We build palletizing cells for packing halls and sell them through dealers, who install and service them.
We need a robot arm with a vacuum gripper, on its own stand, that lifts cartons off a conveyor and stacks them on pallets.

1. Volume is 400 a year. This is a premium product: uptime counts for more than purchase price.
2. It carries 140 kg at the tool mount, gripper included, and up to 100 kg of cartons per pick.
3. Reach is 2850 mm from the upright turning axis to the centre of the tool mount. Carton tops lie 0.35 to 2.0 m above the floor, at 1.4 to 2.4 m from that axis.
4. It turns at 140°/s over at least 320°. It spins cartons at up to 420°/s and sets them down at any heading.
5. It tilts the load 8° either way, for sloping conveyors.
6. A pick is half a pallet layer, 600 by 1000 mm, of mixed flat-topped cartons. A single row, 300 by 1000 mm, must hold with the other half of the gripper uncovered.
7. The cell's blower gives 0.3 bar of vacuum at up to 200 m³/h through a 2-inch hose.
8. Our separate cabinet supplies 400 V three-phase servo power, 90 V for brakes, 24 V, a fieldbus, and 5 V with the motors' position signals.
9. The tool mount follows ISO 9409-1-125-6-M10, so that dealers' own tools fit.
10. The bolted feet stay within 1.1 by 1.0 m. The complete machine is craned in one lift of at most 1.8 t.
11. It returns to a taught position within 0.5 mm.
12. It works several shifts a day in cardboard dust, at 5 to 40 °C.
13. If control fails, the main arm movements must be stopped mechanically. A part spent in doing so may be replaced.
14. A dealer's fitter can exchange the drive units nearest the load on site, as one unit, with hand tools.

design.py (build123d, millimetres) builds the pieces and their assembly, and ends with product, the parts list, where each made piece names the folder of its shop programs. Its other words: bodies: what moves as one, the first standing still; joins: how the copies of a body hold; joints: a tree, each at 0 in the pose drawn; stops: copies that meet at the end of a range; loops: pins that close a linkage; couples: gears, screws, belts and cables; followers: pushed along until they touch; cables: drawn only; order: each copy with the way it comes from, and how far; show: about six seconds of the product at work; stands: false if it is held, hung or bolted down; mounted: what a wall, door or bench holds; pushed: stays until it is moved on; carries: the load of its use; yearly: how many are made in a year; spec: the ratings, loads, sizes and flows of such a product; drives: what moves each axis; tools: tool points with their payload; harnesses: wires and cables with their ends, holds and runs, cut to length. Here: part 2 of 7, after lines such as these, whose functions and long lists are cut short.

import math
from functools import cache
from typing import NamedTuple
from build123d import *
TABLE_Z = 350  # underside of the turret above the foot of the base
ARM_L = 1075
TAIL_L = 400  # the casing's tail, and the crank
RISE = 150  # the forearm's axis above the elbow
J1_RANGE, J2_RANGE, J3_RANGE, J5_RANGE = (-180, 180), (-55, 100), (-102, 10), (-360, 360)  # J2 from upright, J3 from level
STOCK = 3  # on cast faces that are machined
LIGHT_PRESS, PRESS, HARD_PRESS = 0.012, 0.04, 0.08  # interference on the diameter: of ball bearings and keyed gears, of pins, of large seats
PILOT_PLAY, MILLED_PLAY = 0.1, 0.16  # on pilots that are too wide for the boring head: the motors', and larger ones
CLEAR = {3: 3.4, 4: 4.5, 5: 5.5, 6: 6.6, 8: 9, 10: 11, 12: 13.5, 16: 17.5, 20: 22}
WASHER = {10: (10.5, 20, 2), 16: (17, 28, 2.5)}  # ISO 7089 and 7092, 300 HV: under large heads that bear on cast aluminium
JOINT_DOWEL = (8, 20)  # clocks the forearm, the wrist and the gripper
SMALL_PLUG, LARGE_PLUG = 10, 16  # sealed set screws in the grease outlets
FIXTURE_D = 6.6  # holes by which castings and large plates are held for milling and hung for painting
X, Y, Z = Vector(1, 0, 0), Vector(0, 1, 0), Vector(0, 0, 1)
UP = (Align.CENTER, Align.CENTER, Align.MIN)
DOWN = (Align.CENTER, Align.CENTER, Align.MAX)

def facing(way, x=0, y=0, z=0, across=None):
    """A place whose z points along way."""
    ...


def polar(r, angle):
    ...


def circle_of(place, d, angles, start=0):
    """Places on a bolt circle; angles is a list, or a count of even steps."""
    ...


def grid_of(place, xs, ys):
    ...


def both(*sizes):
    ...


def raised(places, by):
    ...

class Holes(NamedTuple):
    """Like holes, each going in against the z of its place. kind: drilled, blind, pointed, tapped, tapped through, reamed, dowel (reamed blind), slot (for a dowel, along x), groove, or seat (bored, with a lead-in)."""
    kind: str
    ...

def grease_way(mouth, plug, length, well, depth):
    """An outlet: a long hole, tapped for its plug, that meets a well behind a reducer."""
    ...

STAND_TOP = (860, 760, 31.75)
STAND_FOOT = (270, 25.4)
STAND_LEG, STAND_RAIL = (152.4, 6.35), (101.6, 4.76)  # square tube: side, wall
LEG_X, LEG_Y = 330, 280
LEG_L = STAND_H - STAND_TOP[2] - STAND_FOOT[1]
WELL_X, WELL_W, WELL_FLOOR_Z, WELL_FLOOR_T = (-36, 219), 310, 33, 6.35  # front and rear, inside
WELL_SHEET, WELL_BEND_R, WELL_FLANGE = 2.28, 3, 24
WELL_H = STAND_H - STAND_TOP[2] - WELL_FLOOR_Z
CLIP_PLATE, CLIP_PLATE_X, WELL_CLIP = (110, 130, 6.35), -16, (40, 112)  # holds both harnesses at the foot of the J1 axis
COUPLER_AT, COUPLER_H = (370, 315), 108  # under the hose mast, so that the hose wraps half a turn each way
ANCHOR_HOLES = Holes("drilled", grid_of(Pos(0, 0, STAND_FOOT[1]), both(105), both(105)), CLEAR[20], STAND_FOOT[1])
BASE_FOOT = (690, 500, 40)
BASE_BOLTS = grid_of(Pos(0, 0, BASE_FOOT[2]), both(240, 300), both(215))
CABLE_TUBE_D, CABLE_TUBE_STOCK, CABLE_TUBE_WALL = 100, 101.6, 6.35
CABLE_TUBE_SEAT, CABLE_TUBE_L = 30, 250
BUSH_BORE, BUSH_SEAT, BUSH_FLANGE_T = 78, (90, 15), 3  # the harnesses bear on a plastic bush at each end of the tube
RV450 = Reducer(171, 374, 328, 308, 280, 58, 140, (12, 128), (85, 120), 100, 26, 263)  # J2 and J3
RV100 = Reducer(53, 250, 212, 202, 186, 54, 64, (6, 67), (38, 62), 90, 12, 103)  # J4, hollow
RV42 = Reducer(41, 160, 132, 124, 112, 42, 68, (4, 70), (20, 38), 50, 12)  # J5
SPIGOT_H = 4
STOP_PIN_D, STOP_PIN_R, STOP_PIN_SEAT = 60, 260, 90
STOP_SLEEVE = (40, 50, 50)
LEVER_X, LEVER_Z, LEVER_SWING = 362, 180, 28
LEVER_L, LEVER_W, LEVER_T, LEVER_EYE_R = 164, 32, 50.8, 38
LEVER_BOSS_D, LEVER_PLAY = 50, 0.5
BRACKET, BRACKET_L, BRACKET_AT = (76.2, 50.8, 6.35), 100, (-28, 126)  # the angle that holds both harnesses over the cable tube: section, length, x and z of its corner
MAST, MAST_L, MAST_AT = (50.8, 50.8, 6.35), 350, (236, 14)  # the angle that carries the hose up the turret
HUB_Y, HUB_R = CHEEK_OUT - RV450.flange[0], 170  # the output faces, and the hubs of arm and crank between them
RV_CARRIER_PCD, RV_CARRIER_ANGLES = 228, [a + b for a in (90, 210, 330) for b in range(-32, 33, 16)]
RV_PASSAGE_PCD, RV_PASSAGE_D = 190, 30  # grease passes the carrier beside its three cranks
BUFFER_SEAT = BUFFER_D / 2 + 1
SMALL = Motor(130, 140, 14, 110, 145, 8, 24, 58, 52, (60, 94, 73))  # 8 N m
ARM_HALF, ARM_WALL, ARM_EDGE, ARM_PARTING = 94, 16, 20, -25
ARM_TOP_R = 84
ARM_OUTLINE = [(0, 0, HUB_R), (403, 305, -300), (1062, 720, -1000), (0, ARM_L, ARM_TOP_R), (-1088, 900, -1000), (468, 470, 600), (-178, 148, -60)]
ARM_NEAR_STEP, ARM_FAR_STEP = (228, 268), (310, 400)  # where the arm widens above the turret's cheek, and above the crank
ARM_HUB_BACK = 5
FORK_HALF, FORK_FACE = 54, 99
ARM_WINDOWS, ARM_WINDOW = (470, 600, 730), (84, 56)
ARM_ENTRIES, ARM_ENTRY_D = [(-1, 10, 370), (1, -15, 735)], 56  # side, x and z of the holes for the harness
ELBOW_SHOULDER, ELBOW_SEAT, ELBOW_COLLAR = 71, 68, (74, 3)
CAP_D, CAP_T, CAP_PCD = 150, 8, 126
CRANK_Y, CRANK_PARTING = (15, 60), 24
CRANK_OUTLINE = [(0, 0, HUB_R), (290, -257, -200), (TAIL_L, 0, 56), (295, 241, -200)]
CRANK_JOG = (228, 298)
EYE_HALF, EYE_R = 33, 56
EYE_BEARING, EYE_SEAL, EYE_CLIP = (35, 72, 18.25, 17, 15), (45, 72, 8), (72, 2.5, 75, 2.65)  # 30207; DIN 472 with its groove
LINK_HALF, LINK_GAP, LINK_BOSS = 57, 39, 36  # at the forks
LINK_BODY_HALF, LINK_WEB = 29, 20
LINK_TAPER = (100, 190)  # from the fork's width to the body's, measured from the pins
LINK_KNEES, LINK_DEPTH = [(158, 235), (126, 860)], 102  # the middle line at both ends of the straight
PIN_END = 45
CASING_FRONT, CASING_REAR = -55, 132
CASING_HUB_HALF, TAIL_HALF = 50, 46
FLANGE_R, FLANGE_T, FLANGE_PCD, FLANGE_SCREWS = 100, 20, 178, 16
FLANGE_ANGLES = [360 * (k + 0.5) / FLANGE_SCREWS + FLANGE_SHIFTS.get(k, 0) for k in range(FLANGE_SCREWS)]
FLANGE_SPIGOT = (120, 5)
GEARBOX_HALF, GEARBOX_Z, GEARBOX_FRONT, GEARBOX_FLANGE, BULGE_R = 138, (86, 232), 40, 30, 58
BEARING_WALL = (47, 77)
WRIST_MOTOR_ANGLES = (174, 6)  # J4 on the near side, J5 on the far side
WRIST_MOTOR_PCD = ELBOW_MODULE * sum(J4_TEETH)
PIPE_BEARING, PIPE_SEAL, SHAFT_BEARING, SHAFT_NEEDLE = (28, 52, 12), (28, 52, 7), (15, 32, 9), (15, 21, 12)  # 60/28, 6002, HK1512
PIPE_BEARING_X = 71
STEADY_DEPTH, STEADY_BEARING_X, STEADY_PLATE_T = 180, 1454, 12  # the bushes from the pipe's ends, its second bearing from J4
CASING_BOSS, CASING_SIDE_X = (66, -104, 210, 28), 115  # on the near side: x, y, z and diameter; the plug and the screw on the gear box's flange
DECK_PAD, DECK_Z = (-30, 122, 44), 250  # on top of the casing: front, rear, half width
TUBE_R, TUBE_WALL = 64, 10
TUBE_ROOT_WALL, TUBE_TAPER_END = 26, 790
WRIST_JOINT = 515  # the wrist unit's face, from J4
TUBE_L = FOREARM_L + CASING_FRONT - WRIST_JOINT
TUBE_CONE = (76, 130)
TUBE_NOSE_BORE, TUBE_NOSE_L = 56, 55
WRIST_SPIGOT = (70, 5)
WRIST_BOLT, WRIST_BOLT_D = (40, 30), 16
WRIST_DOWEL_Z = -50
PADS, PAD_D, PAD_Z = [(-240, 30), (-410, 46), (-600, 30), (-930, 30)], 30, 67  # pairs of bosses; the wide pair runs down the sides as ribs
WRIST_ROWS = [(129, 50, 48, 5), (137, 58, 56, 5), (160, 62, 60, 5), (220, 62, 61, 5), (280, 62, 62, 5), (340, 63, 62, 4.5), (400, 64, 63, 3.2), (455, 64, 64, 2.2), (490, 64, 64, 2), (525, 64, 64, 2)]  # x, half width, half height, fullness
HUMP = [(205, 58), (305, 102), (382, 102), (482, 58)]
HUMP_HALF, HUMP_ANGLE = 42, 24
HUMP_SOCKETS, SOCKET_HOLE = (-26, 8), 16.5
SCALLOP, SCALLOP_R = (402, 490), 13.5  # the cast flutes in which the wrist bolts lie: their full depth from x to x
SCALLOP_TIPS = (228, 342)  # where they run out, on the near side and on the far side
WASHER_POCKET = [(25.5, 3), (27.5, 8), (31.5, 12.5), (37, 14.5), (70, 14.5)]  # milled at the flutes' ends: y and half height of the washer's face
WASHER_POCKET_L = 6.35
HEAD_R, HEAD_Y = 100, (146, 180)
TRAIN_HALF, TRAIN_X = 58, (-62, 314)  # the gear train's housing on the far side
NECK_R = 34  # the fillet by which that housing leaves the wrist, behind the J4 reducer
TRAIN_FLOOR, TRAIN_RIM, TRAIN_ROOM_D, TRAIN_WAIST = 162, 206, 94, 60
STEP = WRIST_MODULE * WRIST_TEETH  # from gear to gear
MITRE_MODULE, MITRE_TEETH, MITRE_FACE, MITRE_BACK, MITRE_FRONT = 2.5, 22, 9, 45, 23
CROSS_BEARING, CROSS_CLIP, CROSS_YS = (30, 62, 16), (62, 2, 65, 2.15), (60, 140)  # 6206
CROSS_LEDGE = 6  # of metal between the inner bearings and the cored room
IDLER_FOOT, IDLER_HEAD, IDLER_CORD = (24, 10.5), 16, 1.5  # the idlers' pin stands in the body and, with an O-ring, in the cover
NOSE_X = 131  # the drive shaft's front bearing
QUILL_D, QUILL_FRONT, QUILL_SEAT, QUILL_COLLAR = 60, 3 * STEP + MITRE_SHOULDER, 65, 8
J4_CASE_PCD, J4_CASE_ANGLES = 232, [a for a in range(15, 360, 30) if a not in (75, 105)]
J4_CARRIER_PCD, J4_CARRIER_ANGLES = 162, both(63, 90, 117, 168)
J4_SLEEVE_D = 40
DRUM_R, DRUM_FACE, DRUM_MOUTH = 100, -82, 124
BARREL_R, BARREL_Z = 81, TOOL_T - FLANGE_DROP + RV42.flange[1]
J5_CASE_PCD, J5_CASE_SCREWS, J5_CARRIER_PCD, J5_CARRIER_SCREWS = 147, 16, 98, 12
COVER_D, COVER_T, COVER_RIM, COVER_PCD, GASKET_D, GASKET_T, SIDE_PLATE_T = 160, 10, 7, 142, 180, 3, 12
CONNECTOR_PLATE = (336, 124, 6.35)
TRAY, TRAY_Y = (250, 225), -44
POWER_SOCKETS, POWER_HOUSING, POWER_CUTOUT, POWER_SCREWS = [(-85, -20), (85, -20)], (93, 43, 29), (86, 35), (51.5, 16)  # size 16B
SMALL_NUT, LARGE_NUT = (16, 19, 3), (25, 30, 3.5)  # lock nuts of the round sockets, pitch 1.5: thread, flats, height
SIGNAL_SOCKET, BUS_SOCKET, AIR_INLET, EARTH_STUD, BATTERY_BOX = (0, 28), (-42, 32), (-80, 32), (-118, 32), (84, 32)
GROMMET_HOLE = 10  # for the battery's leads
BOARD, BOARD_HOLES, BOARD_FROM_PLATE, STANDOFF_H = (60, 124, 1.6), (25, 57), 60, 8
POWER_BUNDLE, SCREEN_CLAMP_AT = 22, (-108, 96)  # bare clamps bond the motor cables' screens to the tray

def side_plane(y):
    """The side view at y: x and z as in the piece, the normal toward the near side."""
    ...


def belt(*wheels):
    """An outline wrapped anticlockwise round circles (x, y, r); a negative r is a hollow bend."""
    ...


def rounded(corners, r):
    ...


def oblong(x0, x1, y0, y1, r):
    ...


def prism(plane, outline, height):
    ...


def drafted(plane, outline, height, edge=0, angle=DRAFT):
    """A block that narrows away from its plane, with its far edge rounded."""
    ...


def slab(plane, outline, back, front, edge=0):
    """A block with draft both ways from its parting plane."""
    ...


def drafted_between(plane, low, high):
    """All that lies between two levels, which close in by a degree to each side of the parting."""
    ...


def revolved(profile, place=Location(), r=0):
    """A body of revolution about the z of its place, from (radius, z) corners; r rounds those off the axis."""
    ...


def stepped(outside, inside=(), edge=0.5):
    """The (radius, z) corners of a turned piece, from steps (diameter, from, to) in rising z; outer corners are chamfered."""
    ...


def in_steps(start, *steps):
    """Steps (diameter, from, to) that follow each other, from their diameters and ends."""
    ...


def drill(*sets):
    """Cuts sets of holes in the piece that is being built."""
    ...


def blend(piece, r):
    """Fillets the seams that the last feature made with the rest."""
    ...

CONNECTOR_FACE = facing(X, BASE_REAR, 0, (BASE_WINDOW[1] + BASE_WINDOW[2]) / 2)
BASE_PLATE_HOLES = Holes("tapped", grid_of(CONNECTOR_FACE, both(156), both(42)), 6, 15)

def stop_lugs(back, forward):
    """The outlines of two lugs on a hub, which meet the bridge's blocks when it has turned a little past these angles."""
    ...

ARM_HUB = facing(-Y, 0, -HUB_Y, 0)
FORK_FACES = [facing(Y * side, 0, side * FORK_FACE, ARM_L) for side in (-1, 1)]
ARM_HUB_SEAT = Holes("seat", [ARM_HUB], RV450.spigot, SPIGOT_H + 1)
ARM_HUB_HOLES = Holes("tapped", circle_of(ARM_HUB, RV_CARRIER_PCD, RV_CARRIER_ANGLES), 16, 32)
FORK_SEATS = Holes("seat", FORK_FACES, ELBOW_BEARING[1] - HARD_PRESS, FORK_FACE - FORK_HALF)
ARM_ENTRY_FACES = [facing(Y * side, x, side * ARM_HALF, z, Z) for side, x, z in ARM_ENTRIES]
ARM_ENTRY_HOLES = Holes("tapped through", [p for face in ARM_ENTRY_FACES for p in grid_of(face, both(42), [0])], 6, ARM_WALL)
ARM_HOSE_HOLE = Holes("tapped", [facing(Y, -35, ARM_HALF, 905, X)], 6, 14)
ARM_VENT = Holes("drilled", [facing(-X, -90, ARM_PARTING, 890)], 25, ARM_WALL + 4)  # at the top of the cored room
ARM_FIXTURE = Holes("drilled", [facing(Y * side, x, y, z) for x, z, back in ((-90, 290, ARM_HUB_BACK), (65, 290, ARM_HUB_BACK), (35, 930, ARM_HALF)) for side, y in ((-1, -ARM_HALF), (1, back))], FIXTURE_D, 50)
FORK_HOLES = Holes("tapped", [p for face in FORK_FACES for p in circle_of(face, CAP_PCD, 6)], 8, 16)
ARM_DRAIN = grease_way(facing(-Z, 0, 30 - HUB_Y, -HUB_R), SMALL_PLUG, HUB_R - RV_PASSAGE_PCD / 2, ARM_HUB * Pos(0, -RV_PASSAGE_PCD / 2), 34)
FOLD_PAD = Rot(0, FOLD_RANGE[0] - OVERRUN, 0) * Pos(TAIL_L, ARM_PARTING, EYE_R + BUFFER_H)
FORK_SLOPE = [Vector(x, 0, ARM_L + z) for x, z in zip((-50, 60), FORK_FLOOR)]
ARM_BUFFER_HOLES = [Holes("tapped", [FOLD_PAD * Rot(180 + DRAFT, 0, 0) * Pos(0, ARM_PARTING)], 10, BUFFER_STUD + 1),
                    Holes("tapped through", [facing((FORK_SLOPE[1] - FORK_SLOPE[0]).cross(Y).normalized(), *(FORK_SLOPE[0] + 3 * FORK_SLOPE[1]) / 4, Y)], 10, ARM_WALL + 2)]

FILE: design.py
def arm_body(wall):
    """The arm's outside, or with a wall the room in it: the side outline cut by the front outline."""
    half, back, hub = ARM_HALF - wall, ARM_HUB_BACK - wall, HUB_Y - 5 - wall
    near, far = ([z + 0.4 * wall for z in step] for step in (ARM_NEAR_STEP, ARM_FAR_STEP))
    front = rounded([(-hub, -400), (half, -400), (half, -300), (back, -300), (back, far[0]), (half, far[1]), (half, 1300), (-half, 1300), (-half, near[1]), (-hub, near[0])], 24)
    with BuildPart() as body:
        add(slab(side_plane(ARM_PARTING), belt(*[(x, z, r - wall) for x, z, r in ARM_OUTLINE]), 160, 110))
        add(prism(Plane.YZ.offset(-300), front, 600), mode=Mode.INTERSECT)
        blend(body, ARM_EDGE - wall / 2)
    return body.part


@cache
def arm_skin():
    with BuildPart() as skin:
        add(arm_body(0))
        for lug in stop_lugs(*J2_RANGE):
            add(slab(side_plane(ARM_PARTING), lug, ARM_HUB_BACK - 2 - ARM_PARTING, HUB_Y - 4 + ARM_PARTING, 3))
        add(slab(Plane(FOLD_PAD * Rot(90, 0, 0)), rounded([(-45, 0), (BUFFER_SEAT + 6, 0), (BUFFER_SEAT - 12, 45), (-45, 12)], 5), 35, BUFFER_SEAT + 4 - ARM_PARTING, 3))
        add(revolved([(0, -10), (RV450.carrier / 2 + 6, -10), (RV450.carrier / 2 + 2, STOCK), (0, STOCK)], ARM_HUB))
        for face in FORK_FACES:
            add(revolved([(0, -30), (CAP_D / 2 + 3, -30), (CAP_D / 2 + 1, STOCK), (0, STOCK)], face))
    return skin.part


def fork_gap():
    (top, _, front), (foot, _, rear) = FORK_SLOPE
    return rounded([(-130, front), (top, front), (foot, rear), (130, rear), (130, ARM_L + 130), (-130, ARM_L + 130)], 25)


@cache
def arm_room():
    (top, _, front), (foot, _, rear) = (corner - 1.6 * ARM_WALL * Z for corner in FORK_SLOPE)
    with BuildPart() as room:
        add(arm_body(ARM_WALL))
        add(prism(side_plane(150), rounded([(-200, 160), (200, 160), (200, rear), (foot, rear), (top, front), (-200, front)], 20), 300), mode=Mode.INTERSECT)
        with BuildSketch(Plane.YZ):
            with Locations(*[(0, z) for z in ARM_WINDOWS]):
                SlotOverall(*ARM_WINDOW, rotation=90)
        extrude(amount=150, both=True)
        with Locations(*ARM_ENTRY_FACES):
            Cylinder(ARM_ENTRY_D / 2, 2 * ARM_WALL + 10)
    return room.part


def make_lower_arm():
    with BuildPart() as arm:
        add(arm_skin())
        add(arm_room(), mode=Mode.SUBTRACT)
        add(prism(side_plane(FORK_HALF), fork_gap(), 2 * FORK_HALF), mode=Mode.SUBTRACT)
        with Locations(ARM_HUB, *FORK_FACES):
            Cylinder(HUB_R, 10, align=UP, mode=Mode.SUBTRACT)
        drill(ARM_HUB_SEAT, ARM_HUB_HOLES, FORK_SEATS, FORK_HOLES, ARM_ENTRY_HOLES, ARM_HOSE_HOLE, ARM_VENT, ARM_FIXTURE, *ARM_BUFFER_HOLES, *ARM_DRAIN)
    return arm.part


# ================================================================ crank
CRANK_HUB = facing(Y, 0, HUB_Y, 0)
EYE_FACES = [facing(Y * side, TAIL_L, side * EYE_HALF, 0) for side in (-1, 1)]
EYE_SEAT = Holes("seat", EYE_FACES[1:], EYE_BEARING[1] - HARD_PRESS, 2 * EYE_HALF)
EYE_BACK_LEAD_IN = Holes("seat", EYE_FACES[:1], EYE_SEAT.d, 2)
EYE_GROOVE = Holes("groove", [facing(Y, TAIL_L, EYE_CLIP[3] / 2, 0)], *EYE_CLIP[2:])
EYE_GREASE_HOLE = Holes("tapped through", [facing(X, TAIL_L + EYE_R)], 6, EYE_R + 1 - EYE_BEARING[1] / 2)  # over the gap of the circlip
CRANK_HUB_SEAT = Holes("seat", [CRANK_HUB], RV450.spigot, SPIGOT_H + 1)
CRANK_HUB_HOLES = Holes("tapped", circle_of(CRANK_HUB, RV_CARRIER_PCD, RV_CARRIER_ANGLES), 16, 32)
CRANK_FIXTURE = Holes("drilled", [facing(Y, x, CRANK_Y[1], z) for x, z in ((-153, 0), (170, 45), (200, -30))], FIXTURE_D, CRANK_Y[1] - CRANK_Y[0])
CRANK_DRAIN = grease_way(CRANK_HUB * Rot(0, 0, 150) * facing(X, HUB_R, 0, -30), SMALL_PLUG, HUB_R - RV_PASSAGE_PCD / 2, CRANK_HUB * Rot(0, 0, 150) * Pos(RV_PASSAGE_PCD / 2, 0), 34)


def eye_boss():
    return revolved([(0, -EYE_HALF - STOCK), (EYE_R - 10, -EYE_HALF - STOCK), (EYE_R - 7, 0), (EYE_R - 10, EYE_HALF + STOCK), (0, EYE_HALF + STOCK)], facing(Y, TAIL_L))


@cache
def crank_skin():
    (inner, outer), (start, end), half = CRANK_Y, CRANK_JOG, EYE_HALF - 2
    plan = rounded([(-250, inner), (start + 40, inner), (end + 50, -half), (550, -half), (550, half), (end, half), (start, outer), (-250, outer)], 20)
    with BuildPart() as skin:
        add(slab(side_plane(CRANK_PARTING), belt(*CRANK_OUTLINE), 60, 80))
        add(prism(Plane.XY.offset(-250), plan, 500), mode=Mode.INTERSECT)
        blend(skin, 6)
        for lug in stop_lugs(-J3_RANGE[1], -J3_RANGE[0]):
            add(slab(side_plane(CRANK_PARTING), lug, outer + 3 - CRANK_PARTING, CRANK_PARTING + 3 - inner, 2))
        add(revolved([(0, -10), (RV450.carrier / 2 + 2, -10), (RV450.carrier / 2 - 2, STOCK), (0, STOCK)], CRANK_HUB))
        add(eye_boss())
    return skin.part


def make_crank():
    with BuildPart() as crank:
        add(crank_skin())
        with Locations(CRANK_HUB):
            Cylinder(HUB_R, 10, align=UP, mode=Mode.SUBTRACT)
        with Locations(*EYE_FACES):
            Cylinder(EYE_R, 10, align=UP, mode=Mode.SUBTRACT)
        drill(CRANK_HUB_SEAT, CRANK_HUB_HOLES, EYE_SEAT, EYE_BACK_LEAD_IN, EYE_GROOVE, EYE_GREASE_HOLE, CRANK_FIXTURE, *CRANK_DRAIN)
    return crank.part


# ================================================================ rear link: z runs from the crank's pin to the tail's
LINK_ENDS = [facing(Y, 0, 0, z) for z in (0, ARM_L)]
LINK_FAR_SEATS = Holes("seat", raised(LINK_ENDS, LINK_HALF), EYE_SEAL[0], LINK_HALF + LINK_BOSS)
LINK_NEAR_SEATS = Holes("blind", raised(LINK_ENDS, -LINK_BOSS), EYE_BEARING[0], PIN_END + 1 - LINK_BOSS)
LINK_SCREW_HOLES = Holes("drilled", [facing(-Y, 0, -LINK_HALF, z) for z in (0, ARM_L)], CLEAR[16], LINK_HALF - PIN_END)
LINK_SLANT = math.degrees(math.atan2(LINK_KNEES[0][0] - LINK_KNEES[1][0], LINK_KNEES[1][1] - LINK_KNEES[0][1]))
LINK_MIDDLE = (Vector(LINK_KNEES[0]) + LINK_KNEES[1]) / 2
LINK_FIXTURE = Holes("drilled", grid_of(facing(Y, LINK_MIDDLE.X, LINK_WEB / 2, LINK_MIDDLE.Y) * Rot(0, 0, -LINK_SLANT), both(14), both(250)), FIXTURE_D, LINK_WEB)


@cache
def link_skin():
    (low_x, low), (high_x, high) = LINK_KNEES
    half, bend = LINK_DEPTH / 2, 190
    outline = belt((0, 0, EYE_R), (low_x + half - bend, low + 20, bend), (high_x + half - bend, high - 40, bend), (0, ARM_L, EYE_R), (high_x - half - bend, high - 60, -bend), (low_x - half - bend, low + 45, -bend))
    wide, slim = LINK_TAPER
    flank = [(LINK_HALF, -100), (LINK_HALF, wide), (LINK_BODY_HALF, slim), (LINK_BODY_HALF, ARM_L - slim), (LINK_HALF, ARM_L - wide), (LINK_HALF, ARM_L + 100)]
    recess = Pos(LINK_MIDDLE) * Rot(0, 0, LINK_SLANT) * oblong(*both(half - 15, (high - low) / 2 - 20), 18)
    with BuildPart() as skin:
        add(slab(side_plane(0), outline, LINK_HALF + 5, LINK_HALF + 5))
        add(prism(Plane.YZ.offset(-100), rounded(flank + [(-y, z) for y, z in flank[::-1]], 40), 400), mode=Mode.INTERSECT)
        blend(skin, 7)
        for side in (-1, 1):
            add(drafted(side_plane(side * LINK_BODY_HALF), recess, side * (LINK_BODY_HALF - LINK_WEB / 2), 9, angle=4), mode=Mode.SUBTRACT)
    return skin.part


@cache
def link_gaps():
    """The room in both forks; a boss on the near cheek bears the spacer."""
    flank = [(LINK_GAP, -120), (LINK_GAP, LINK_TAPER[0]), (9, LINK_TAPER[1] - 10)]
    with BuildPart() as gap:
        add(prism(Plane.YZ.offset(-120), rounded(flank + [(-y, z) for y, z in flank[::-1]], 7), 400))
        add(slab(side_plane(0), oblong(-85, 230, -85, 250, 30), LINK_HALF, LINK_HALF), mode=Mode.INTERSECT)
        add(revolved([(0, -LINK_GAP - 1), (25, -LINK_GAP - 1), (19, STOCK - LINK_BOSS), (0, STOCK - LINK_BOSS)], LINK_ENDS[0]), mode=Mode.SUBTRACT)
    return [gap.part, gap.part.mirror(Plane.XY.offset(ARM_L / 2))]


def make_rear_link():
    with BuildPart() as link:
        add(link_skin())
        add(link_gaps(), mode=Mode.SUBTRACT)
        drill(LINK_FAR_SEATS, LINK_NEAR_SEATS, LINK_SCREW_HOLES, LINK_FIXTURE)
    return link.part


# ================================================================ elbow casing
CASING_FACE, CASING_BACK = facing(-X, CASING_FRONT, 0, RISE), facing(X, CASING_REAR, 0, RISE)
CASING_HUB_FACES = [facing(Y * side, 0, side * CASING_HUB_HALF, 0) for side in (-1, 1)]
WRIST_MOTOR_XY = [polar(WRIST_MOTOR_PCD / 2, a) for a in WRIST_MOTOR_ANGLES]
OUTER_MOTOR_SCREWS = [p for xy, angles in zip(WRIST_MOTOR_XY, ((135, 225), (45, 315))) for p in circle_of(Pos(*xy), SMALL.pcd, angles)]
INNER_MOTOR_SCREWS = [p for xy, angles in zip(WRIST_MOTOR_XY, ((45, 315), (135, 225))) for p in circle_of(Pos(*xy), SMALL.pcd, angles)]
PLATE_DOWELS = grid_of(Pos(), both(123), [7])
CASING_SHAFT_SEAT = Holes("seat", CASING_HUB_FACES[1:], ELBOW_SEAT, 2 * CASING_HUB_HALF)
CASING_BACK_LEAD_IN = Holes("seat", CASING_HUB_FACES[:1], ELBOW_SEAT, 2)
CASING_PILOT = Holes("seat", [CASING_FACE], FLANGE_SPIGOT[0], FLANGE_SPIGOT[1] + STEADY_PLATE_T + 0.5)
CASING_BEARING_SEAT = Holes("seat", [facing(-X, BEARING_WALL[0], 0, RISE)], PIPE_BEARING[1] - LIGHT_PRESS, PIPE_BEARING_X - BEARING_WALL[0])
CASING_FLANGE_HOLES = Holes("tapped", circle_of(CASING_FACE, FLANGE_PCD, FLANGE_ANGLES), 10, 15.5)
CASING_FLANGE_DOWEL = Holes("dowel", [CASING_FACE * Pos(FLANGE_PCD / 2, 0)], JOINT_DOWEL[0], JOINT_DOWEL[1] / 2)
CASING_MOTOR_HOLES = Holes("tapped", [CASING_BACK * p for p in OUTER_MOTOR_SCREWS], 8, 20)
CASING_DOWEL_HOLES = Holes("reamed", [CASING_BACK * p for p in PLATE_DOWELS], 6, 12)
DECK = Pos(0, 0, DECK_Z)
CASING_DECK_HOLES = Holes("tapped", [DECK * Pos(x, y) for x, y in ((32, -24), (90, 24), (90, -24), (32, 24))], 8, 14)
CASING_FIXTURE = Holes("tapped through", grid_of(facing(X, BEARING_WALL[1], 0, RISE), both(40), [0]), 8, BEARING_WALL[1] - BEARING_WALL[0])
CASING_GREASE_HOLES = [Holes("tapped through", [facing(Y * side, CASING_SIDE_X, side * GEARBOX_HALF, RISE - 6)], d, 42) for side, d in ((1, 6), (-1, SMALL_PLUG))]  # inlet and outlet
CASING_BOSS_FACE = facing(-Y, *CASING_BOSS[:3])
CASING_SPARE_HOLES = Holes("tapped", [CASING_BOSS_FACE, *[facing(-Y, CASING_FRONT + 29, -FLANGE_R, RISE + z) for z in both(10)]], 6, 10)  # for the user's brackets
CASING_SCREW_HOLE = Holes("tapped", [facing(-Y, CASING_SIDE_X, -GEARBOX_HALF, GEARBOX_Z[1] - 14)], 8, 12)
FORK_RELIEF_R = ARM_TOP_R + 5


def gear_room_outline():
    return belt(*[wheel for xy in WRIST_MOTOR_XY for wheel in ((0, 0, 52), (*xy, 37))])


@cache
def casing_skin():
    bottom, top = GEARBOX_Z
    middle = side_plane(0)
    tail = belt((60, 0, EYE_R), (TAIL_L, 0, EYE_R), (195, EYE_R + 45, -45), (100, 90, 25))
    fork_room = belt((TAIL_L - 55, -110, EYE_R + 6), (TAIL_L + 100, -110, 20), (TAIL_L + 100, 100, 20), (TAIL_L - 5, 100, 20))
    pocket = belt((212, 24, 10), (264, -20, 10), (300, 24, 10))
    with BuildPart() as skin:
        add(slab(middle, tail, TAIL_HALF, TAIL_HALF, 7))
        for side in (-1, 1):
            add(drafted(side_plane(side * (TAIL_HALF + 2)), fork_room, side * (TAIL_HALF + 4 - EYE_HALF), 3), mode=Mode.SUBTRACT)
            add(drafted(side_plane(side * TAIL_HALF), pocket, side * (TAIL_HALF - 8), 5, angle=4), mode=Mode.SUBTRACT)
        add(eye_boss())
        add(slab(middle, belt((0, 0, 60), (110, 20, 74), (90, 120, 30), (-10, 120, 30)), CASING_HUB_HALF - 2, CASING_HUB_HALF - 2, 7))
        add(revolved([(0, CASING_FRONT - 20), (FLANGE_R, CASING_FRONT - 20), (FLANGE_R, CASING_FRONT + 38), (FLANGE_R - 8, CASING_FRONT + 52), (FLANGE_R - 22, 100), (0, 100)], facing(X, 0, 0, RISE), r=6))
        add(slab(middle, oblong(CASING_REAR - GEARBOX_FLANGE - 3, CASING_REAR + 40, bottom - 3, top + 3, 14), GEARBOX_HALF, GEARBOX_HALF, 8))
        add(slab(middle, oblong(GEARBOX_FRONT, CASING_REAR + 90, bottom + 8, top - 10, BULGE_R - 8), GEARBOX_HALF - 10, GEARBOX_HALF - 10, BULGE_R - 14))
        add(revolved([(0, -70), (CASING_BOSS[3] / 2 + 3, -70), (CASING_BOSS[3] / 2, 0), (0, 0)], CASING_BOSS_FACE, r=3))
        add(slab(middle, oblong(*DECK_PAD[:2], top - 40, DECK_Z + STOCK + 1, 5), DECK_PAD[2], DECK_PAD[2]))
        for side, face in zip((-1, 1), CASING_HUB_FACES):
            add(revolved([(0, STOCK), (48, STOCK), (52, -1), (FORK_RELIEF_R, -1), (FORK_RELIEF_R + 4, 100), (0, 100)], face), mode=Mode.SUBTRACT)
            add(revolved([(0, -5), (56, -5), (48, STOCK), (0, STOCK)], face))
        add(slab(middle, rounded([(-100, -100), (600, -100), (600, bottom - 6), (CASING_REAR + 6, bottom - 6), (CASING_REAR + 6, 300), (CASING_FRONT - 5, 300), (CASING_FRONT - 5, 42), (-100, 42)], 6), 150, 150), mode=Mode.INTERSECT)
    return skin.part


@cache
def casing_room():
    (front, rear), eye = BEARING_WALL, ELBOW_SEAT / 2 - STOCK
    with BuildPart() as room:
        add(revolved([(0, CASING_FRONT - 50), (56, CASING_FRONT - 50), (53, front), (23, front), (23, rear + 20), (0, rear + 20)], facing(X, 0, 0, RISE), r=3))
        add(drafted(Plane(CASING_BACK).offset(30), gear_room_outline(), rear - CASING_REAR - 30, 5, angle=0.5))
        add(slab(side_plane(0), rounded([(50, -100), (185, -100), (185, 36), (125, 76), (-18, 76), (-18, 50), (50, 46)], 10), 28, 28, 6))
        add(revolved([(0, -80), (eye - 2, -80), (eye, 0), (eye - 2, 80), (0, 80)], facing(Y)))
    return room.part


def make_elbow_casing():
    with BuildPart() as casing:
        add(casing_skin())
        add(casing_room(), mode=Mode.SUBTRACT)
        split(bisect_by=Plane(CASING_FACE), keep=Keep.BOTTOM)
        with Locations((CASING_REAR, 0, GEARBOX_Z[0] - 5)):
            Box(30, 300, 200, align=(Align.MIN, Align.CENTER, Align.MIN), mode=Mode.SUBTRACT)
        with Locations(*EYE_FACES, *CASING_HUB_FACES):
            Cylinder(EYE_R, 10, align=UP, mode=Mode.SUBTRACT)
        split(bisect_by=Plane.XY.offset(DECK_Z), keep=Keep.BOTTOM)
        drill(CASING_SHAFT_SEAT, CASING_BACK_LEAD_IN, EYE_SEAT, EYE_BACK_LEAD_IN, EYE_GROOVE, CASING_PILOT, CASING_BEARING_SEAT, CASING_FLANGE_HOLES, CASING_MOTOR_HOLES, CASING_DOWEL_HOLES,
              CASING_FLANGE_DOWEL, CASING_DECK_HOLES, CASING_FIXTURE, EYE_GREASE_HOLE, *CASING_GREASE_HOLES, CASING_SPARE_HOLES, CASING_SCREW_HOLE)
    return casing.part


# ================================================================ forearm: the origin is the middle of its flange's face
FORWARD = facing(-X)
TUBE_FLANGE_HOLES = Holes("drilled", circle_of(FORWARD * Pos(0, 0, FLANGE_T), FLANGE_PCD, FLANGE_ANGLES), CLEAR[10], FLANGE_T)
TUBE_NOSE_HOLES = Holes("tapped", grid_of(FORWARD * Pos(0, 0, TUBE_L), both(WRIST_BOLT[0]), both(WRIST_BOLT[1])), WRIST_BOLT_D, 41)
TUBE_DOWEL_HOLES = Holes("dowel", [facing(X, 0, FLANGE_PCD / 2), facing(-X, -TUBE_L, 0, WRIST_DOWEL_Z)], JOINT_DOWEL[0], JOINT_DOWEL[1] / 2 + 1)
TUBE_PAD_HOLES = Holes("tapped", [Pos(x, y, PAD_Z) for x, half in PADS for y in both(half)], 6, 12)


@cache
def forearm_skin():
    cone_r, cone_l = TUBE_CONE
    back, nose = -FLANGE_SPIGOT[1], TUBE_L + WRIST_SPIGOT[1]
    with BuildPart() as skin:
        add(revolved([(0, back - 10), (FLANGE_R + STOCK, back - 10), (FLANGE_R + STOCK, FLANGE_T + 2), (cone_r, FLANGE_T + 6), (TUBE_R, cone_l), (TUBE_R, nose + 10), (0, nose + 10)], FORWARD, r=2))
        add(drafted_between(Plane.ZX, -nose - STOCK, STOCK - back), mode=Mode.INTERSECT)
        with Locations(*TUBE_PAD_HOLES.places):
            Cone(PAD_D / 2 + 2, PAD_D / 2 - 1, PAD_Z, align=DOWN)
    return skin.part


def forearm_room():
    root, r, nose = TUBE_R - TUBE_ROOT_WALL, TUBE_R - TUBE_WALL, TUBE_NOSE_BORE / 2
    return revolved([(0, -90), (root, -85), (root, TUBE_CONE[1]), (r, TUBE_TAPER_END), (r, TUBE_L - TUBE_NOSE_L - 60), (nose, TUBE_L - TUBE_NOSE_L), (nose, TUBE_L + 85), (0, TUBE_L + 90)], FORWARD, r=5)


def make_forearm():
    (back_d, back_l), (nose_d, nose_l) = FLANGE_SPIGOT, WRIST_SPIGOT
    turned = [(back_d - MILLED_PLAY, -back_l, 0), (2 * FLANGE_R, 0, FLANGE_T), (2 * TUBE_CONE[0] + 4, FLANGE_T, 40), (2 * FLANGE_R, 40, TUBE_L), (nose_d - MILLED_PLAY, TUBE_L, TUBE_L + nose_l)]
    with BuildPart() as forearm:
        add(forearm_skin())
        add(forearm_room(), mode=Mode.SUBTRACT)
        add(revolved(stepped(turned), FORWARD), mode=Mode.INTERSECT)
        drill(TUBE_FLANGE_HOLES, TUBE_NOSE_HOLES, TUBE_DOWEL_HOLES, TUBE_PAD_HOLES)
    return forearm.part


# ================================================================ wrist body
WRIST_FACE = facing(X, WRIST_JOINT)
HEAD_FACE = facing(-Y, 0, HEAD_Y[0], 0)
RIM = facing(Y, 0, TRAIN_RIM, 0)


def on_train(station, y, across=X):
    """A place on one of the wrist's four gear axes, counted from J4."""
    return facing(Y, station * STEP, y, 0, across)


HEAD_SEAT = Holes("seat", [HEAD_FACE], RV100.spigot, SPIGOT_H + 1)
HEAD_HOLES = Holes("drilled", circle_of(on_train(0, HEAD_Y[1] - 12), J4_CARRIER_PCD, J4_CARRIER_ANGLES), CLEAR[10], HEAD_Y[1] - 12 - HEAD_Y[0])
HEAD_COUNTERBORES = Holes("blind", raised(HEAD_HOLES.places, 16), WASHER[10][1] + 1, 16)
SLEEVE_HOLE = Holes("drilled", [on_train(0, TRAIN_FLOOR)], J4_SLEEVE_D + 10, TRAIN_FLOOR - HEAD_Y[0])
IDLER_PIN_HOLE = Holes("seat", [on_train(1, TRAIN_FLOOR)], IDLER_FOOT[0], IDLER_FOOT[1] + 0.5)
CROSS_SEATS = Holes("seat", [on_train(k, TRAIN_FLOOR) for k in (2, 3)], CROSS_BEARING[1] - LIGHT_PRESS, TRAIN_FLOOR - CROSS_YS[0])
CROSS_THROATS = Holes("drilled", [on_train(k, CROSS_YS[0]) for k in (2, 3)], 59.6, 12)
CROSS_GROOVES = Holes("groove", [on_train(k, CROSS_YS[1] + CROSS_BEARING[2] + CROSS_CLIP[3]) for k in (2, 3)], *CROSS_CLIP[2:])
RIM_HOLES = Holes("tapped", grid_of(RIM, [STEP * (k - 0.5) for k in range(5)], both(44)), 6, 12)
RIM_DOWEL_HOLES = Holes("reamed", [RIM * Pos(1.5 * STEP + side * 174, side * 30) for side in (-1, 1)], 6, 11)
QUILL_SEATS = [Holes("seat", [WRIST_FACE], WRIST_SPIGOT[0], WRIST_SPIGOT[1] + QUILL_COLLAR), Holes("seat", raised([WRIST_FACE], -WRIST_SPIGOT[1] - QUILL_COLLAR), QUILL_D, QUILL_SEAT)]
WRIST_BOLT_HOLES = Holes("drilled", grid_of(WRIST_FACE, both(WRIST_BOLT[0]), both(WRIST_BOLT[1])), CLEAR[WRIST_BOLT_D], WRIST_JOINT - SCALLOP[1] + 1)
WRIST_DOWEL_HOLE = TUBE_DOWEL_HOLES._replace(places=[facing(X, WRIST_JOINT, 0, WRIST_DOWEL_Z)])
SIGHT_HOLES = Holes("tapped through", [facing(-Z, k * STEP + MITRE_FRONT, MITRE_FRONT, -62) for k in (2, 3)], LARGE_PLUG, 25)  # under both mitre pairs: they show the mesh and let old grease out
NOSE_HOLE = Holes("reamed", [facing(-X, NOSE_X - 3)], SHAFT_NEEDLE[1] - PRESS / 2, 20)
HUMP_TOP = Pos((HUMP[1][0] + HUMP[2][0]) / 2, 0, HUMP[1][1])
HUMP_SLOPES = [Pos(x, 0, z) * Rot(0, side * HUMP_ANGLE, 0) for side, (x, z) in zip((-1, 1), HUMP[1:3])]
HUMP_HOLES = Holes("tapped", [p for side, slope in zip((-1, 1), HUMP_SLOPES) for p in grid_of(slope, [side * 38], both(30))], 5, 9)
SLEEVE_PAD = facing(-Y, 205, -59, 22)  # for the conduit's clamp
SLEEVE_PAD_HOLE = Holes("tapped", [SLEEVE_PAD], 6, 13)


def section(x, half_w, half_h, fullness):
    """An outline across x between an ellipse (2) and a square; both halves lean in from the parting."""
    lean, edges = 0.03 * half_h * min(fullness - 2, 1), []
    for side in (1, -1):
        points = []
        for k in range(17):
            c, s = polar(1, 180 * k / 16)
            grow = (abs(c) ** fullness + abs(s) ** fullness) ** (-1 / fullness)
            points.append(Vector(x, c * grow * (half_w - lean * s * grow), side * s * grow * half_h))
        ways = [Vector(0, -lean, way * side * half_h).normalized() * (points[1] - points[0]).length for way in (1, -1)]
        edges.append(Edge.make_spline(points, ways, parameters=list(range(17)), scale=False))
    return Wire(edges)

@cache
def wrist_skin():
    front, rear = TRAIN_X
    neck, back, rim = WRIST_ROWS[0][0] - 1, HEAD_Y[0] + 2, TRAIN_RIM + STOCK + 1
    run = (HUMP[1][1] - 36) / math.tan(math.radians(HUMP_ANGLE))
    with BuildSketch() as train:
        Polygon((neck, 20), (rear + 22, 20), (rear, 110), (rear, rim), (front, rim), (front, back), (neck, back), align=None)
        fillet(train.vertices().sort_by_distance((neck, back))[1:], 12)
        fillet(train.vertices().sort_by_distance((neck, back))[0], NECK_R)
    with BuildPart() as skin:
        add(Solid.make_loft([section(*row) for row in WRIST_ROWS]))
        add(slab(Plane.XY, oblong(neck + 1.5, WRIST_JOINT + 4, *both(100), 5), 70, 70), mode=Mode.INTERSECT)
        add(slab(Plane.XY, train.sketch, TRAIN_HALF, TRAIN_HALF, 7))
        add(revolved([(0, HEAD_Y[0] - 12), (HEAD_R, HEAD_Y[0] - 12), (HEAD_R, HEAD_Y[1] - 4), (0, HEAD_Y[1] + 10)], facing(Y), r=4) & drafted_between(Plane.ZY, HEAD_Y[0] - STOCK - 1, rim))
        add(drafted(Plane.XY.offset(44), oblong(HUMP[0][0] - 20, HUMP[-1][0] + 10, *both(HUMP_HALF + 4), 20), 70, angle=4)
            & prism(side_plane(60), rounded([(HUMP[1][0] - run, 36), (HUMP[2][0] + run, 36), HUMP[2], HUMP[1]], 4), 120))
        add(drafted(Plane.XY.offset(HUMP[1][1] + 1), oblong(HUMP[1][0] - 14, HUMP[2][0] + 14, *both(24), 12), -48, 6, angle=4), mode=Mode.SUBTRACT)
    return skin.part


@cache
def wrist_room():
    """The cored ways of the mitre gears, the quill, the cross shafts and the gear train"""
    step = WRIST_JOINT - WRIST_SPIGOT[1] - QUILL_COLLAR - QUILL_SEAT
    with BuildPart() as room:
        add(slab(Plane.XY, oblong(NOSE_X + 6, QUILL_FRONT + 12, -36, CROSS_YS[0] - CROSS_LEDGE, 10), 38, 38, 6))
        with Locations(facing(X, NOSE_X)):
            Cone(20, 16, 13, align=UP, mode=Mode.SUBTRACT)
        add(revolved([(0, QUILL_FRONT), (32, QUILL_FRONT), (32, step + 2), (27, step + 10), (27, WRIST_JOINT + 45), (0, WRIST_JOINT + 48)], facing(X)))
        with Locations(*CROSS_THROATS.places):
            Cylinder(CROSS_BEARING[1] / 2 - STOCK, CROSS_THROATS.depth + 2, align=DOWN)
            Cylinder(CROSS_BEARING[1] / 2 - 2, TRAIN_RIM - CROSS_YS[0], align=UP)
        add(slab(Plane.XY, oblong(-34, 3 * STEP + 34, TRAIN_FLOOR + STOCK, TRAIN_RIM + 45, 8), TRAIN_WAIST / 2 - 2, TRAIN_WAIST / 2 - 2, 5))
    return room.part


@cache
def scallops():
    """Four round-bottomed flutes, which rise out of the skin toward the front."""
    (deep, seat), (y, z) = SCALLOP, WRIST_BOLT
    flutes = []
    for side, tip in zip((-1, 1), SCALLOP_TIPS):
        with BuildPart() as flute:
            for x, middle in ((tip, TUBE_R + SCALLOP_R - 4), (deep, y), (seat - STOCK, y)):
                with BuildSketch(Plane.YZ.offset(x)):
                    with Locations((side * (middle + 15), 0)):
                        SlotCenterToCenter(30, 2 * SCALLOP_R)
            loft(ruled=True)
        flutes += [Pos(0, 0, level) * flute.part for level in both(z)]
    return flutes


def washer_pocket(side, z):
    with BuildPart() as pocket:
        for y, half in WASHER_POCKET:
            with BuildSketch(side_plane(side * y)):
                with Locations((SCALLOP[1] - WASHER_POCKET_L / 2, z)):
                    SlotCenterToCenter(2 * half, WASHER_POCKET_L, rotation=90)
        loft(ruled=True)
    return pocket.part


def train_room_outline():
    with BuildSketch() as outline:
        with Locations(*[(k * STEP, 0) for k in range(4)]):
            Circle(TRAIN_ROOM_D / 2)
        Rectangle(3 * STEP, TRAIN_WAIST, align=(Align.MIN, Align.CENTER))
    return outline.sketch


def make_wrist_body():
    with BuildPart() as body:
        add(wrist_skin())
        add(wrist_room(), mode=Mode.SUBTRACT)
        split(bisect_by=Plane(WRIST_FACE), keep=Keep.BOTTOM)
        split(bisect_by=Plane(RIM), keep=Keep.BOTTOM)
        with Locations(HEAD_FACE):
            Cylinder(HEAD_R + 4, 10, align=UP, mode=Mode.SUBTRACT)
        add(prism(Plane(RIM), train_room_outline(), TRAIN_FLOOR - TRAIN_RIM), mode=Mode.SUBTRACT)
        add(scallops(), mode=Mode.SUBTRACT)
        add([washer_pocket(side, z) for side in (-1, 1) for z in both(WRIST_BOLT[1])], mode=Mode.SUBTRACT)
        with Locations(SLEEVE_PAD * Pos(-22, 0)):
            Box(76, 200, 10, align=UP, mode=Mode.SUBTRACT)
        drill(HEAD_SEAT, HEAD_HOLES, HEAD_COUNTERBORES, SLEEVE_HOLE, IDLER_PIN_HOLE, CROSS_SEATS, CROSS_THROATS, CROSS_GROOVES, RIM_HOLES, RIM_DOWEL_HOLES, *QUILL_SEATS, WRIST_BOLT_HOLES,
              WRIST_DOWEL_HOLE, SIGHT_HOLES, NOSE_HOLE, HUMP_HOLES, SLEEVE_PAD_HOLE)
    return body.part


# ================================================================ pitch housing
PITCH_FLANGE = HEAD_FACE * Pos(0, 0, RV100.flange[1]) * Rot(180, 0, 0)
DRUM_END, BARREL_END = facing(-Y, 0, DRUM_FACE, 0), facing(-Z, 0, 0, BARREL_Z)
PITCH_SEATS = [Holes("seat", [PITCH_FLANGE], RV100.pilot + MILLED_PLAY, 7), Holes("seat", [DRUM_END], DRUM_MOUTH, 20), Holes("seat", [BARREL_END], RV42.pilot + PILOT_PLAY, 36)]
PITCH_FLANGE_HOLES = Holes("tapped", circle_of(PITCH_FLANGE, J4_CASE_PCD, J4_CASE_ANGLES), 8, 18)
DRUM_HOLES = Holes("tapped", circle_of(DRUM_END, COVER_PCD, 10), 6, 10)
# no screw where the seat of the J4 reducer leaves it no wall
BARREL_HOLES = Holes("tapped", [p for p in circle_of(BARREL_END, J5_CASE_PCD, J5_CASE_SCREWS) if p.position.Y < J5_CASE_PCD / 2 - 1], 6, 14)
BARREL_OUTLET = Holes("tapped through", [facing(-X, 1 - BARREL_R, 0, BARREL_Z + 42)], SMALL_PLUG, 22)  # for grease
BARREL_SPOT_FACE = Holes("blind", raised(BARREL_OUTLET.places, 10), 16, 10)


@cache
def pitch_skin():
    face, r = PITCH_FLANGE.position.Y, RV100.outside / 2
    with BuildPart() as skin:
        add(revolved([(0, DRUM_FACE - 12), (DRUM_R - 0.5, DRUM_FACE - 12), (DRUM_R + 3, -10), (r - 2, face - 40), (r, face + 12), (0, face + 12)], facing(Y), r=4))
        add(revolved([(0, BARREL_Z - 12), (BARREL_R, BARREL_Z - 12), (BARREL_R, -20), (0, -20)], r=2))
        add(drafted_between(Plane.XY, DRUM_FACE - STOCK - 1.5, face + STOCK + 1.5), mode=Mode.INTERSECT)
        add(drafted_between(Plane.XZ, BARREL_Z - STOCK - 1, 200), mode=Mode.INTERSECT)
    return skin.part


@cache
def pitch_room():
    mouth = DRUM_MOUTH / 2 - STOCK
    with BuildPart() as room:
        add(revolved([(0, DRUM_FACE - 45), (mouth, DRUM_FACE - 42), (mouth, DRUM_FACE + 15), (84, DRUM_FACE + 19), (92, 70), (92, 125), (0, 129)], facing(Y), r=3))
        add(revolved([(0, BARREL_Z - 48), (60, BARREL_Z - 45), (60, -30), (0, -30)]))
    return room.part


def make_pitch_housing():
    with BuildPart() as housing:
        add(pitch_skin())
        add(pitch_room(), mode=Mode.SUBTRACT)
        for face in (PITCH_FLANGE, DRUM_END, BARREL_END):
            split(bisect_by=Plane(face), keep=Keep.BOTTOM)
        drill(*PITCH_SEATS, PITCH_FLANGE_HOLES, DRUM_HOLES, BARREL_HOLES, BARREL_SPOT_FACE, BARREL_OUTLET)
    return housing.part


# ================================================================ stand
STAND_TOP_HOLES = Holes("tapped through", raised(BASE_BOLTS, STAND_TOP[2] - BASE_FOOT[2]), 20, STAND_TOP[2])
STAND_TOP_FIXTURE = Holes("drilled", grid_of(Pos(0, 0, STAND_TOP[2]), both(150), both(228)), FIXTURE_D, STAND_TOP[2])
WELL_DEPTH, WELL_OVERALL = WELL_X[1] - WELL_X[0], WELL_W + 2 * WELL_FLANGE
WELL_FLOOR_FIXTURE = Holes("drilled", grid_of(Pos(sum(WELL_X) / 2, 0, WELL_FLOOR_T), both(80), both((WELL_W + WELL_FLANGE) / 2)), FIXTURE_D, WELL_FLOOR_T)  # outside the well
DOOR_SCREW_PLACES, DOOR_PLACES = grid_of(Pos(), both(WELL_OVERALL / 2 - 9), (30, 290)), [Pos(), Rot(0, 0, 180)]  # two doors, which pass between the rails
WELL_HOLES = Holes("tapped through", raised([door * screw for door in DOOR_PLACES for screw in DOOR_SCREW_PLACES], WELL_SHEET + WELL_DEPTH), 4, WELL_SHEET)
WELL_CLIP_HOLES = Holes("tapped through", [Pos(side * WELL_CLIP[0], WELL_CLIP[1], CLIP_PLATE[2]) * Rot(0, 0, 90 - 90 * side) for side in (-1, 1)], 6, CLIP_PLATE[2])
COUPLER_HOLES = Holes("tapped", grid_of(Pos(*COUPLER_AT, STAND_TOP[2]), [0], both(45)), 8, 14)
RAIL_LENGTHS = [2 * leg - STAND_LEG[0] for leg in (LEG_X, LEG_Y)]


def box_tube(width, height, wall, length):
    """A length of rectangular tube along z."""
    with BuildPart() as tube:
        with BuildSketch():
            RectangleRounded(width, height, 2 * wall)
            RectangleRounded(width - 2 * wall, height - 2 * wall, wall, mode=Mode.SUBTRACT)
        extrude(amount=length / 2, both=True)
    return tube.part


def make_stand_top():
    with BuildPart() as plate:
        with BuildSketch():
            RectangleRounded(*STAND_TOP[:2], 25)
            add(oblong(WELL_X[0] + 2, WELL_X[1] - 2, *both(WELL_W / 2 - 2), 25), mode=Mode.SUBTRACT)  # the mouth of the cable well
        extrude(amount=STAND_TOP[2])
        drill(STAND_TOP_HOLES, COUPLER_HOLES, STAND_TOP_FIXTURE)
    return plate.part


def make_stand_foot():
    with BuildPart() as plate:
        with BuildSketch():
            RectangleRounded(STAND_FOOT[0], STAND_FOOT[0], 20)
        extrude(amount=STAND_FOOT[1])
        drill(ANCHOR_HOLES)
    return plate.part


def make_stand_leg():
    return box_tube(STAND_LEG[0], *STAND_LEG, LEG_L)


def make_long_rail():
    return box_tube(STAND_RAIL[0], *STAND_RAIL, RAIL_LENGTHS[0])


def make_short_rail():
    return box_tube(STAND_RAIL[0], *STAND_RAIL, RAIL_LENGTHS[1])


def make_cable_well():
    """A channel along y, with its back on z = 0 and two flanges for the doors."""
    t, half, top = WELL_SHEET, WELL_W / 2, WELL_SHEET + WELL_DEPTH
    inner, outer = [(half, t), (half + t, top - t)], [(half + t, 0), (half, top)]
    side = [outer[0], inner[1], (WELL_OVERALL / 2, top - t), (WELL_OVERALL / 2, top), outer[1], inner[0]]
    with BuildPart() as well:
        with BuildSketch(Plane.XZ) as channel:
            Polygon(*side, *[(-x, z) for x, z in side[::-1]], align=None)
            for corners, r in ((inner, WELL_BEND_R), (outer, WELL_BEND_R + t)):
                fillet([v for v in channel.vertices() if any(math.dist((abs(v.X), v.Y), corner) < 0.01 for corner in corners)], r)
        extrude(amount=WELL_H / 2, both=True)
        drill(WELL_HOLES)
    return well.part


def make_well_floor():
    with BuildPart() as floor:
        extrude(oblong(WELL_X[0] - 8, WELL_X[1], *both(WELL_OVERALL / 2), 4), WELL_FLOOR_T)
        drill(WELL_FLOOR_FIXTURE)
    return floor.part


def make_well_door():
    with BuildPart() as door:
        with BuildSketch():
            add(oblong(*both(WELL_OVERALL / 2), 0.5, WELL_H / 2 - 1, 4))
            with Locations(*DOOR_SCREW_PLACES):
                Circle(CLEAR[WELL_HOLES.d] / 2, mode=Mode.SUBTRACT)
        extrude(amount=WELL_SHEET)
    return door.part


def make_clip_plate():
    with BuildPart() as plate:
        with BuildSketch() as outline:
            Rectangle(*CLIP_PLATE[:2], align=(Align.CENTER, Align.MIN))
            fillet(outline.vertices().group_by(Axis.Y)[-1], 10)
        extrude(amount=CLIP_PLATE[2])
        drill(WELL_CLIP_HOLES)
    return plate.part


# ================================================================ in the base and round J1
PLATE_OUT = Pos(0, 0, CONNECTOR_PLATE[2])
SOCKET_SCREW_HOLES = Holes("tapped through", [p for xy in POWER_SOCKETS for p in grid_of(PLATE_OUT * Pos(*xy), both(POWER_SCREWS[0]), both(POWER_SCREWS[1]))]
                           + grid_of(PLATE_OUT * Pos(*BATTERY_BOX), both(53), [0]), 4, CONNECTOR_PLATE[2])
EARTH_HOLE = Holes("tapped through", [PLATE_OUT * Pos(*EARTH_STUD)], 6, CONNECTOR_PLATE[2])
TRAY_TOP = Pos(0, 0, CONNECTOR_PLATE[2])
TRAY_BOARD_HOLES = Holes("tapped through", grid_of(TRAY_TOP * Pos(-BOARD_FROM_PLATE, 0), both(BOARD_HOLES[0]), both(BOARD_HOLES[1])), 3, CONNECTOR_PLATE[2])
TRAY_CLIP_HOLES = Holes("tapped through", [TRAY_TOP * Pos(14 - TRAY[1], side * 68) * Rot(0, 0, side * 90) for side in (-1, 1)], 6, CONNECTOR_PLATE[2])
TRAY_SCREEN_HOLES = TRAY_CLIP_HOLES._replace(places=[TRAY_TOP * Pos(SCREEN_CLAMP_AT[0], side * SCREEN_CLAMP_AT[1]) * Rot(0, 0, side * 105) for side in (-1, 1)])
CABLE_TUBE = stepped([(CABLE_TUBE_D + HARD_PRESS, 0, CABLE_TUBE_SEAT), (CABLE_TUBE_D, CABLE_TUBE_SEAT, CABLE_TUBE_L)],
                     in_steps(0, (BUSH_SEAT[0], BUSH_SEAT[1] + 1), (CABLE_TUBE_STOCK - 2 * CABLE_TUBE_WALL, CABLE_TUBE_L - BUSH_SEAT[1] - 1), (BUSH_SEAT[0], CABLE_TUBE_L)), 1.5)
CABLE_BUSH = stepped(in_steps(-BUSH_SEAT[1], (BUSH_SEAT[0] + HARD_PRESS, 0), (CABLE_TUBE_D - 1, BUSH_FLANGE_T), (BUSH_SEAT[0], 12)), [(BUSH_BORE, -BUSH_SEAT[1], 12)], 2.5)
STOP_PIN_TIP = LEVER_Z + 2 - TABLE_Z
STOP_PIN = stepped(in_steps(STOP_PIN_TIP, (STOP_SLEEVE[0], STOP_PIN_TIP + STOP_SLEEVE[2]), (STOP_PIN_D, 0), (STOP_PIN_D + HARD_PRESS, STOP_PIN_SEAT)), edge=1)
LEVER_HOLE = Holes("seat", [facing(-Z)], LEVER_BOSS_D, LEVER_T)
BRACKET_CLIP_HOLES = Holes("tapped through", [facing(-X, 0, 20, side * 40) * Rot(0, 0, side * 260) for side in (-1, 1)], 6, BRACKET[2])
MAST_CLIP_HOLES = Holes("tapped through", [facing(-Y, 30, 0, z, -X) for z in (130, MAST_L - 20)], 6, MAST[2])


def make_connector_plate():
    with BuildPart() as plate:
        with BuildSketch():
            RectangleRounded(*CONNECTOR_PLATE[:2], 6)
            with Locations(*POWER_SOCKETS):
                RectangleRounded(*POWER_CUTOUT, 2, mode=Mode.SUBTRACT)
            for spot, d in ((SIGNAL_SOCKET, LARGE_NUT[0] + 0.5), (BUS_SOCKET, SOCKET_HOLE), (AIR_INLET, SOCKET_HOLE), (BATTERY_BOX, GROMMET_HOLE)):
                with Locations(spot):
                    Circle(d / 2, mode=Mode.SUBTRACT)
            with Locations(*[CONNECTOR_FACE.inverse() * place for place in BASE_PLATE_HOLES.places]):
                Circle(CLEAR[6] / 2, mode=Mode.SUBTRACT)
        extrude(amount=CONNECTOR_PLATE[2])
        drill(SOCKET_SCREW_HOLES, EARTH_HOLE)
    return plate.part


def make_cable_tray():
    with BuildPart() as tray:
        with BuildSketch() as outline:
            Rectangle(TRAY[1], TRAY[0], align=(Align.MAX, Align.CENTER))
            fillet(outline.vertices().group_by(Axis.X)[0], 20)
        extrude(amount=CONNECTOR_PLATE[2])
        drill(TRAY_BOARD_HOLES, TRAY_CLIP_HOLES, TRAY_SCREEN_HOLES)
    return tray.part


def make_coder_board():
    with BuildPart() as board:
        with BuildSketch():
            Rectangle(*BOARD[:2])
            with GridLocations(2 * BOARD_HOLES[0], 2 * BOARD_HOLES[1], 2, 2):
                Circle(1.6, mode=Mode.SUBTRACT)
        extrude(amount=BOARD[2])
    return board.part


def make_cable_tube():
    return turned(CABLE_TUBE)


def make_cable_bush():
    return turned(CABLE_BUSH)


def make_stop_pin():
    return turned(STOP_PIN)


def make_stop_lever():
    with BuildPart() as lever:
        with BuildSketch() as outline:
            add(oblong(-LEVER_L, 0, *both(LEVER_W / 2), 10))
            Circle(LEVER_EYE_R)
            fillet(outline.vertices().group_by(Axis.X)[2], 12)
        extrude(amount=LEVER_T)
        drill(LEVER_HOLE)
    return lever.part
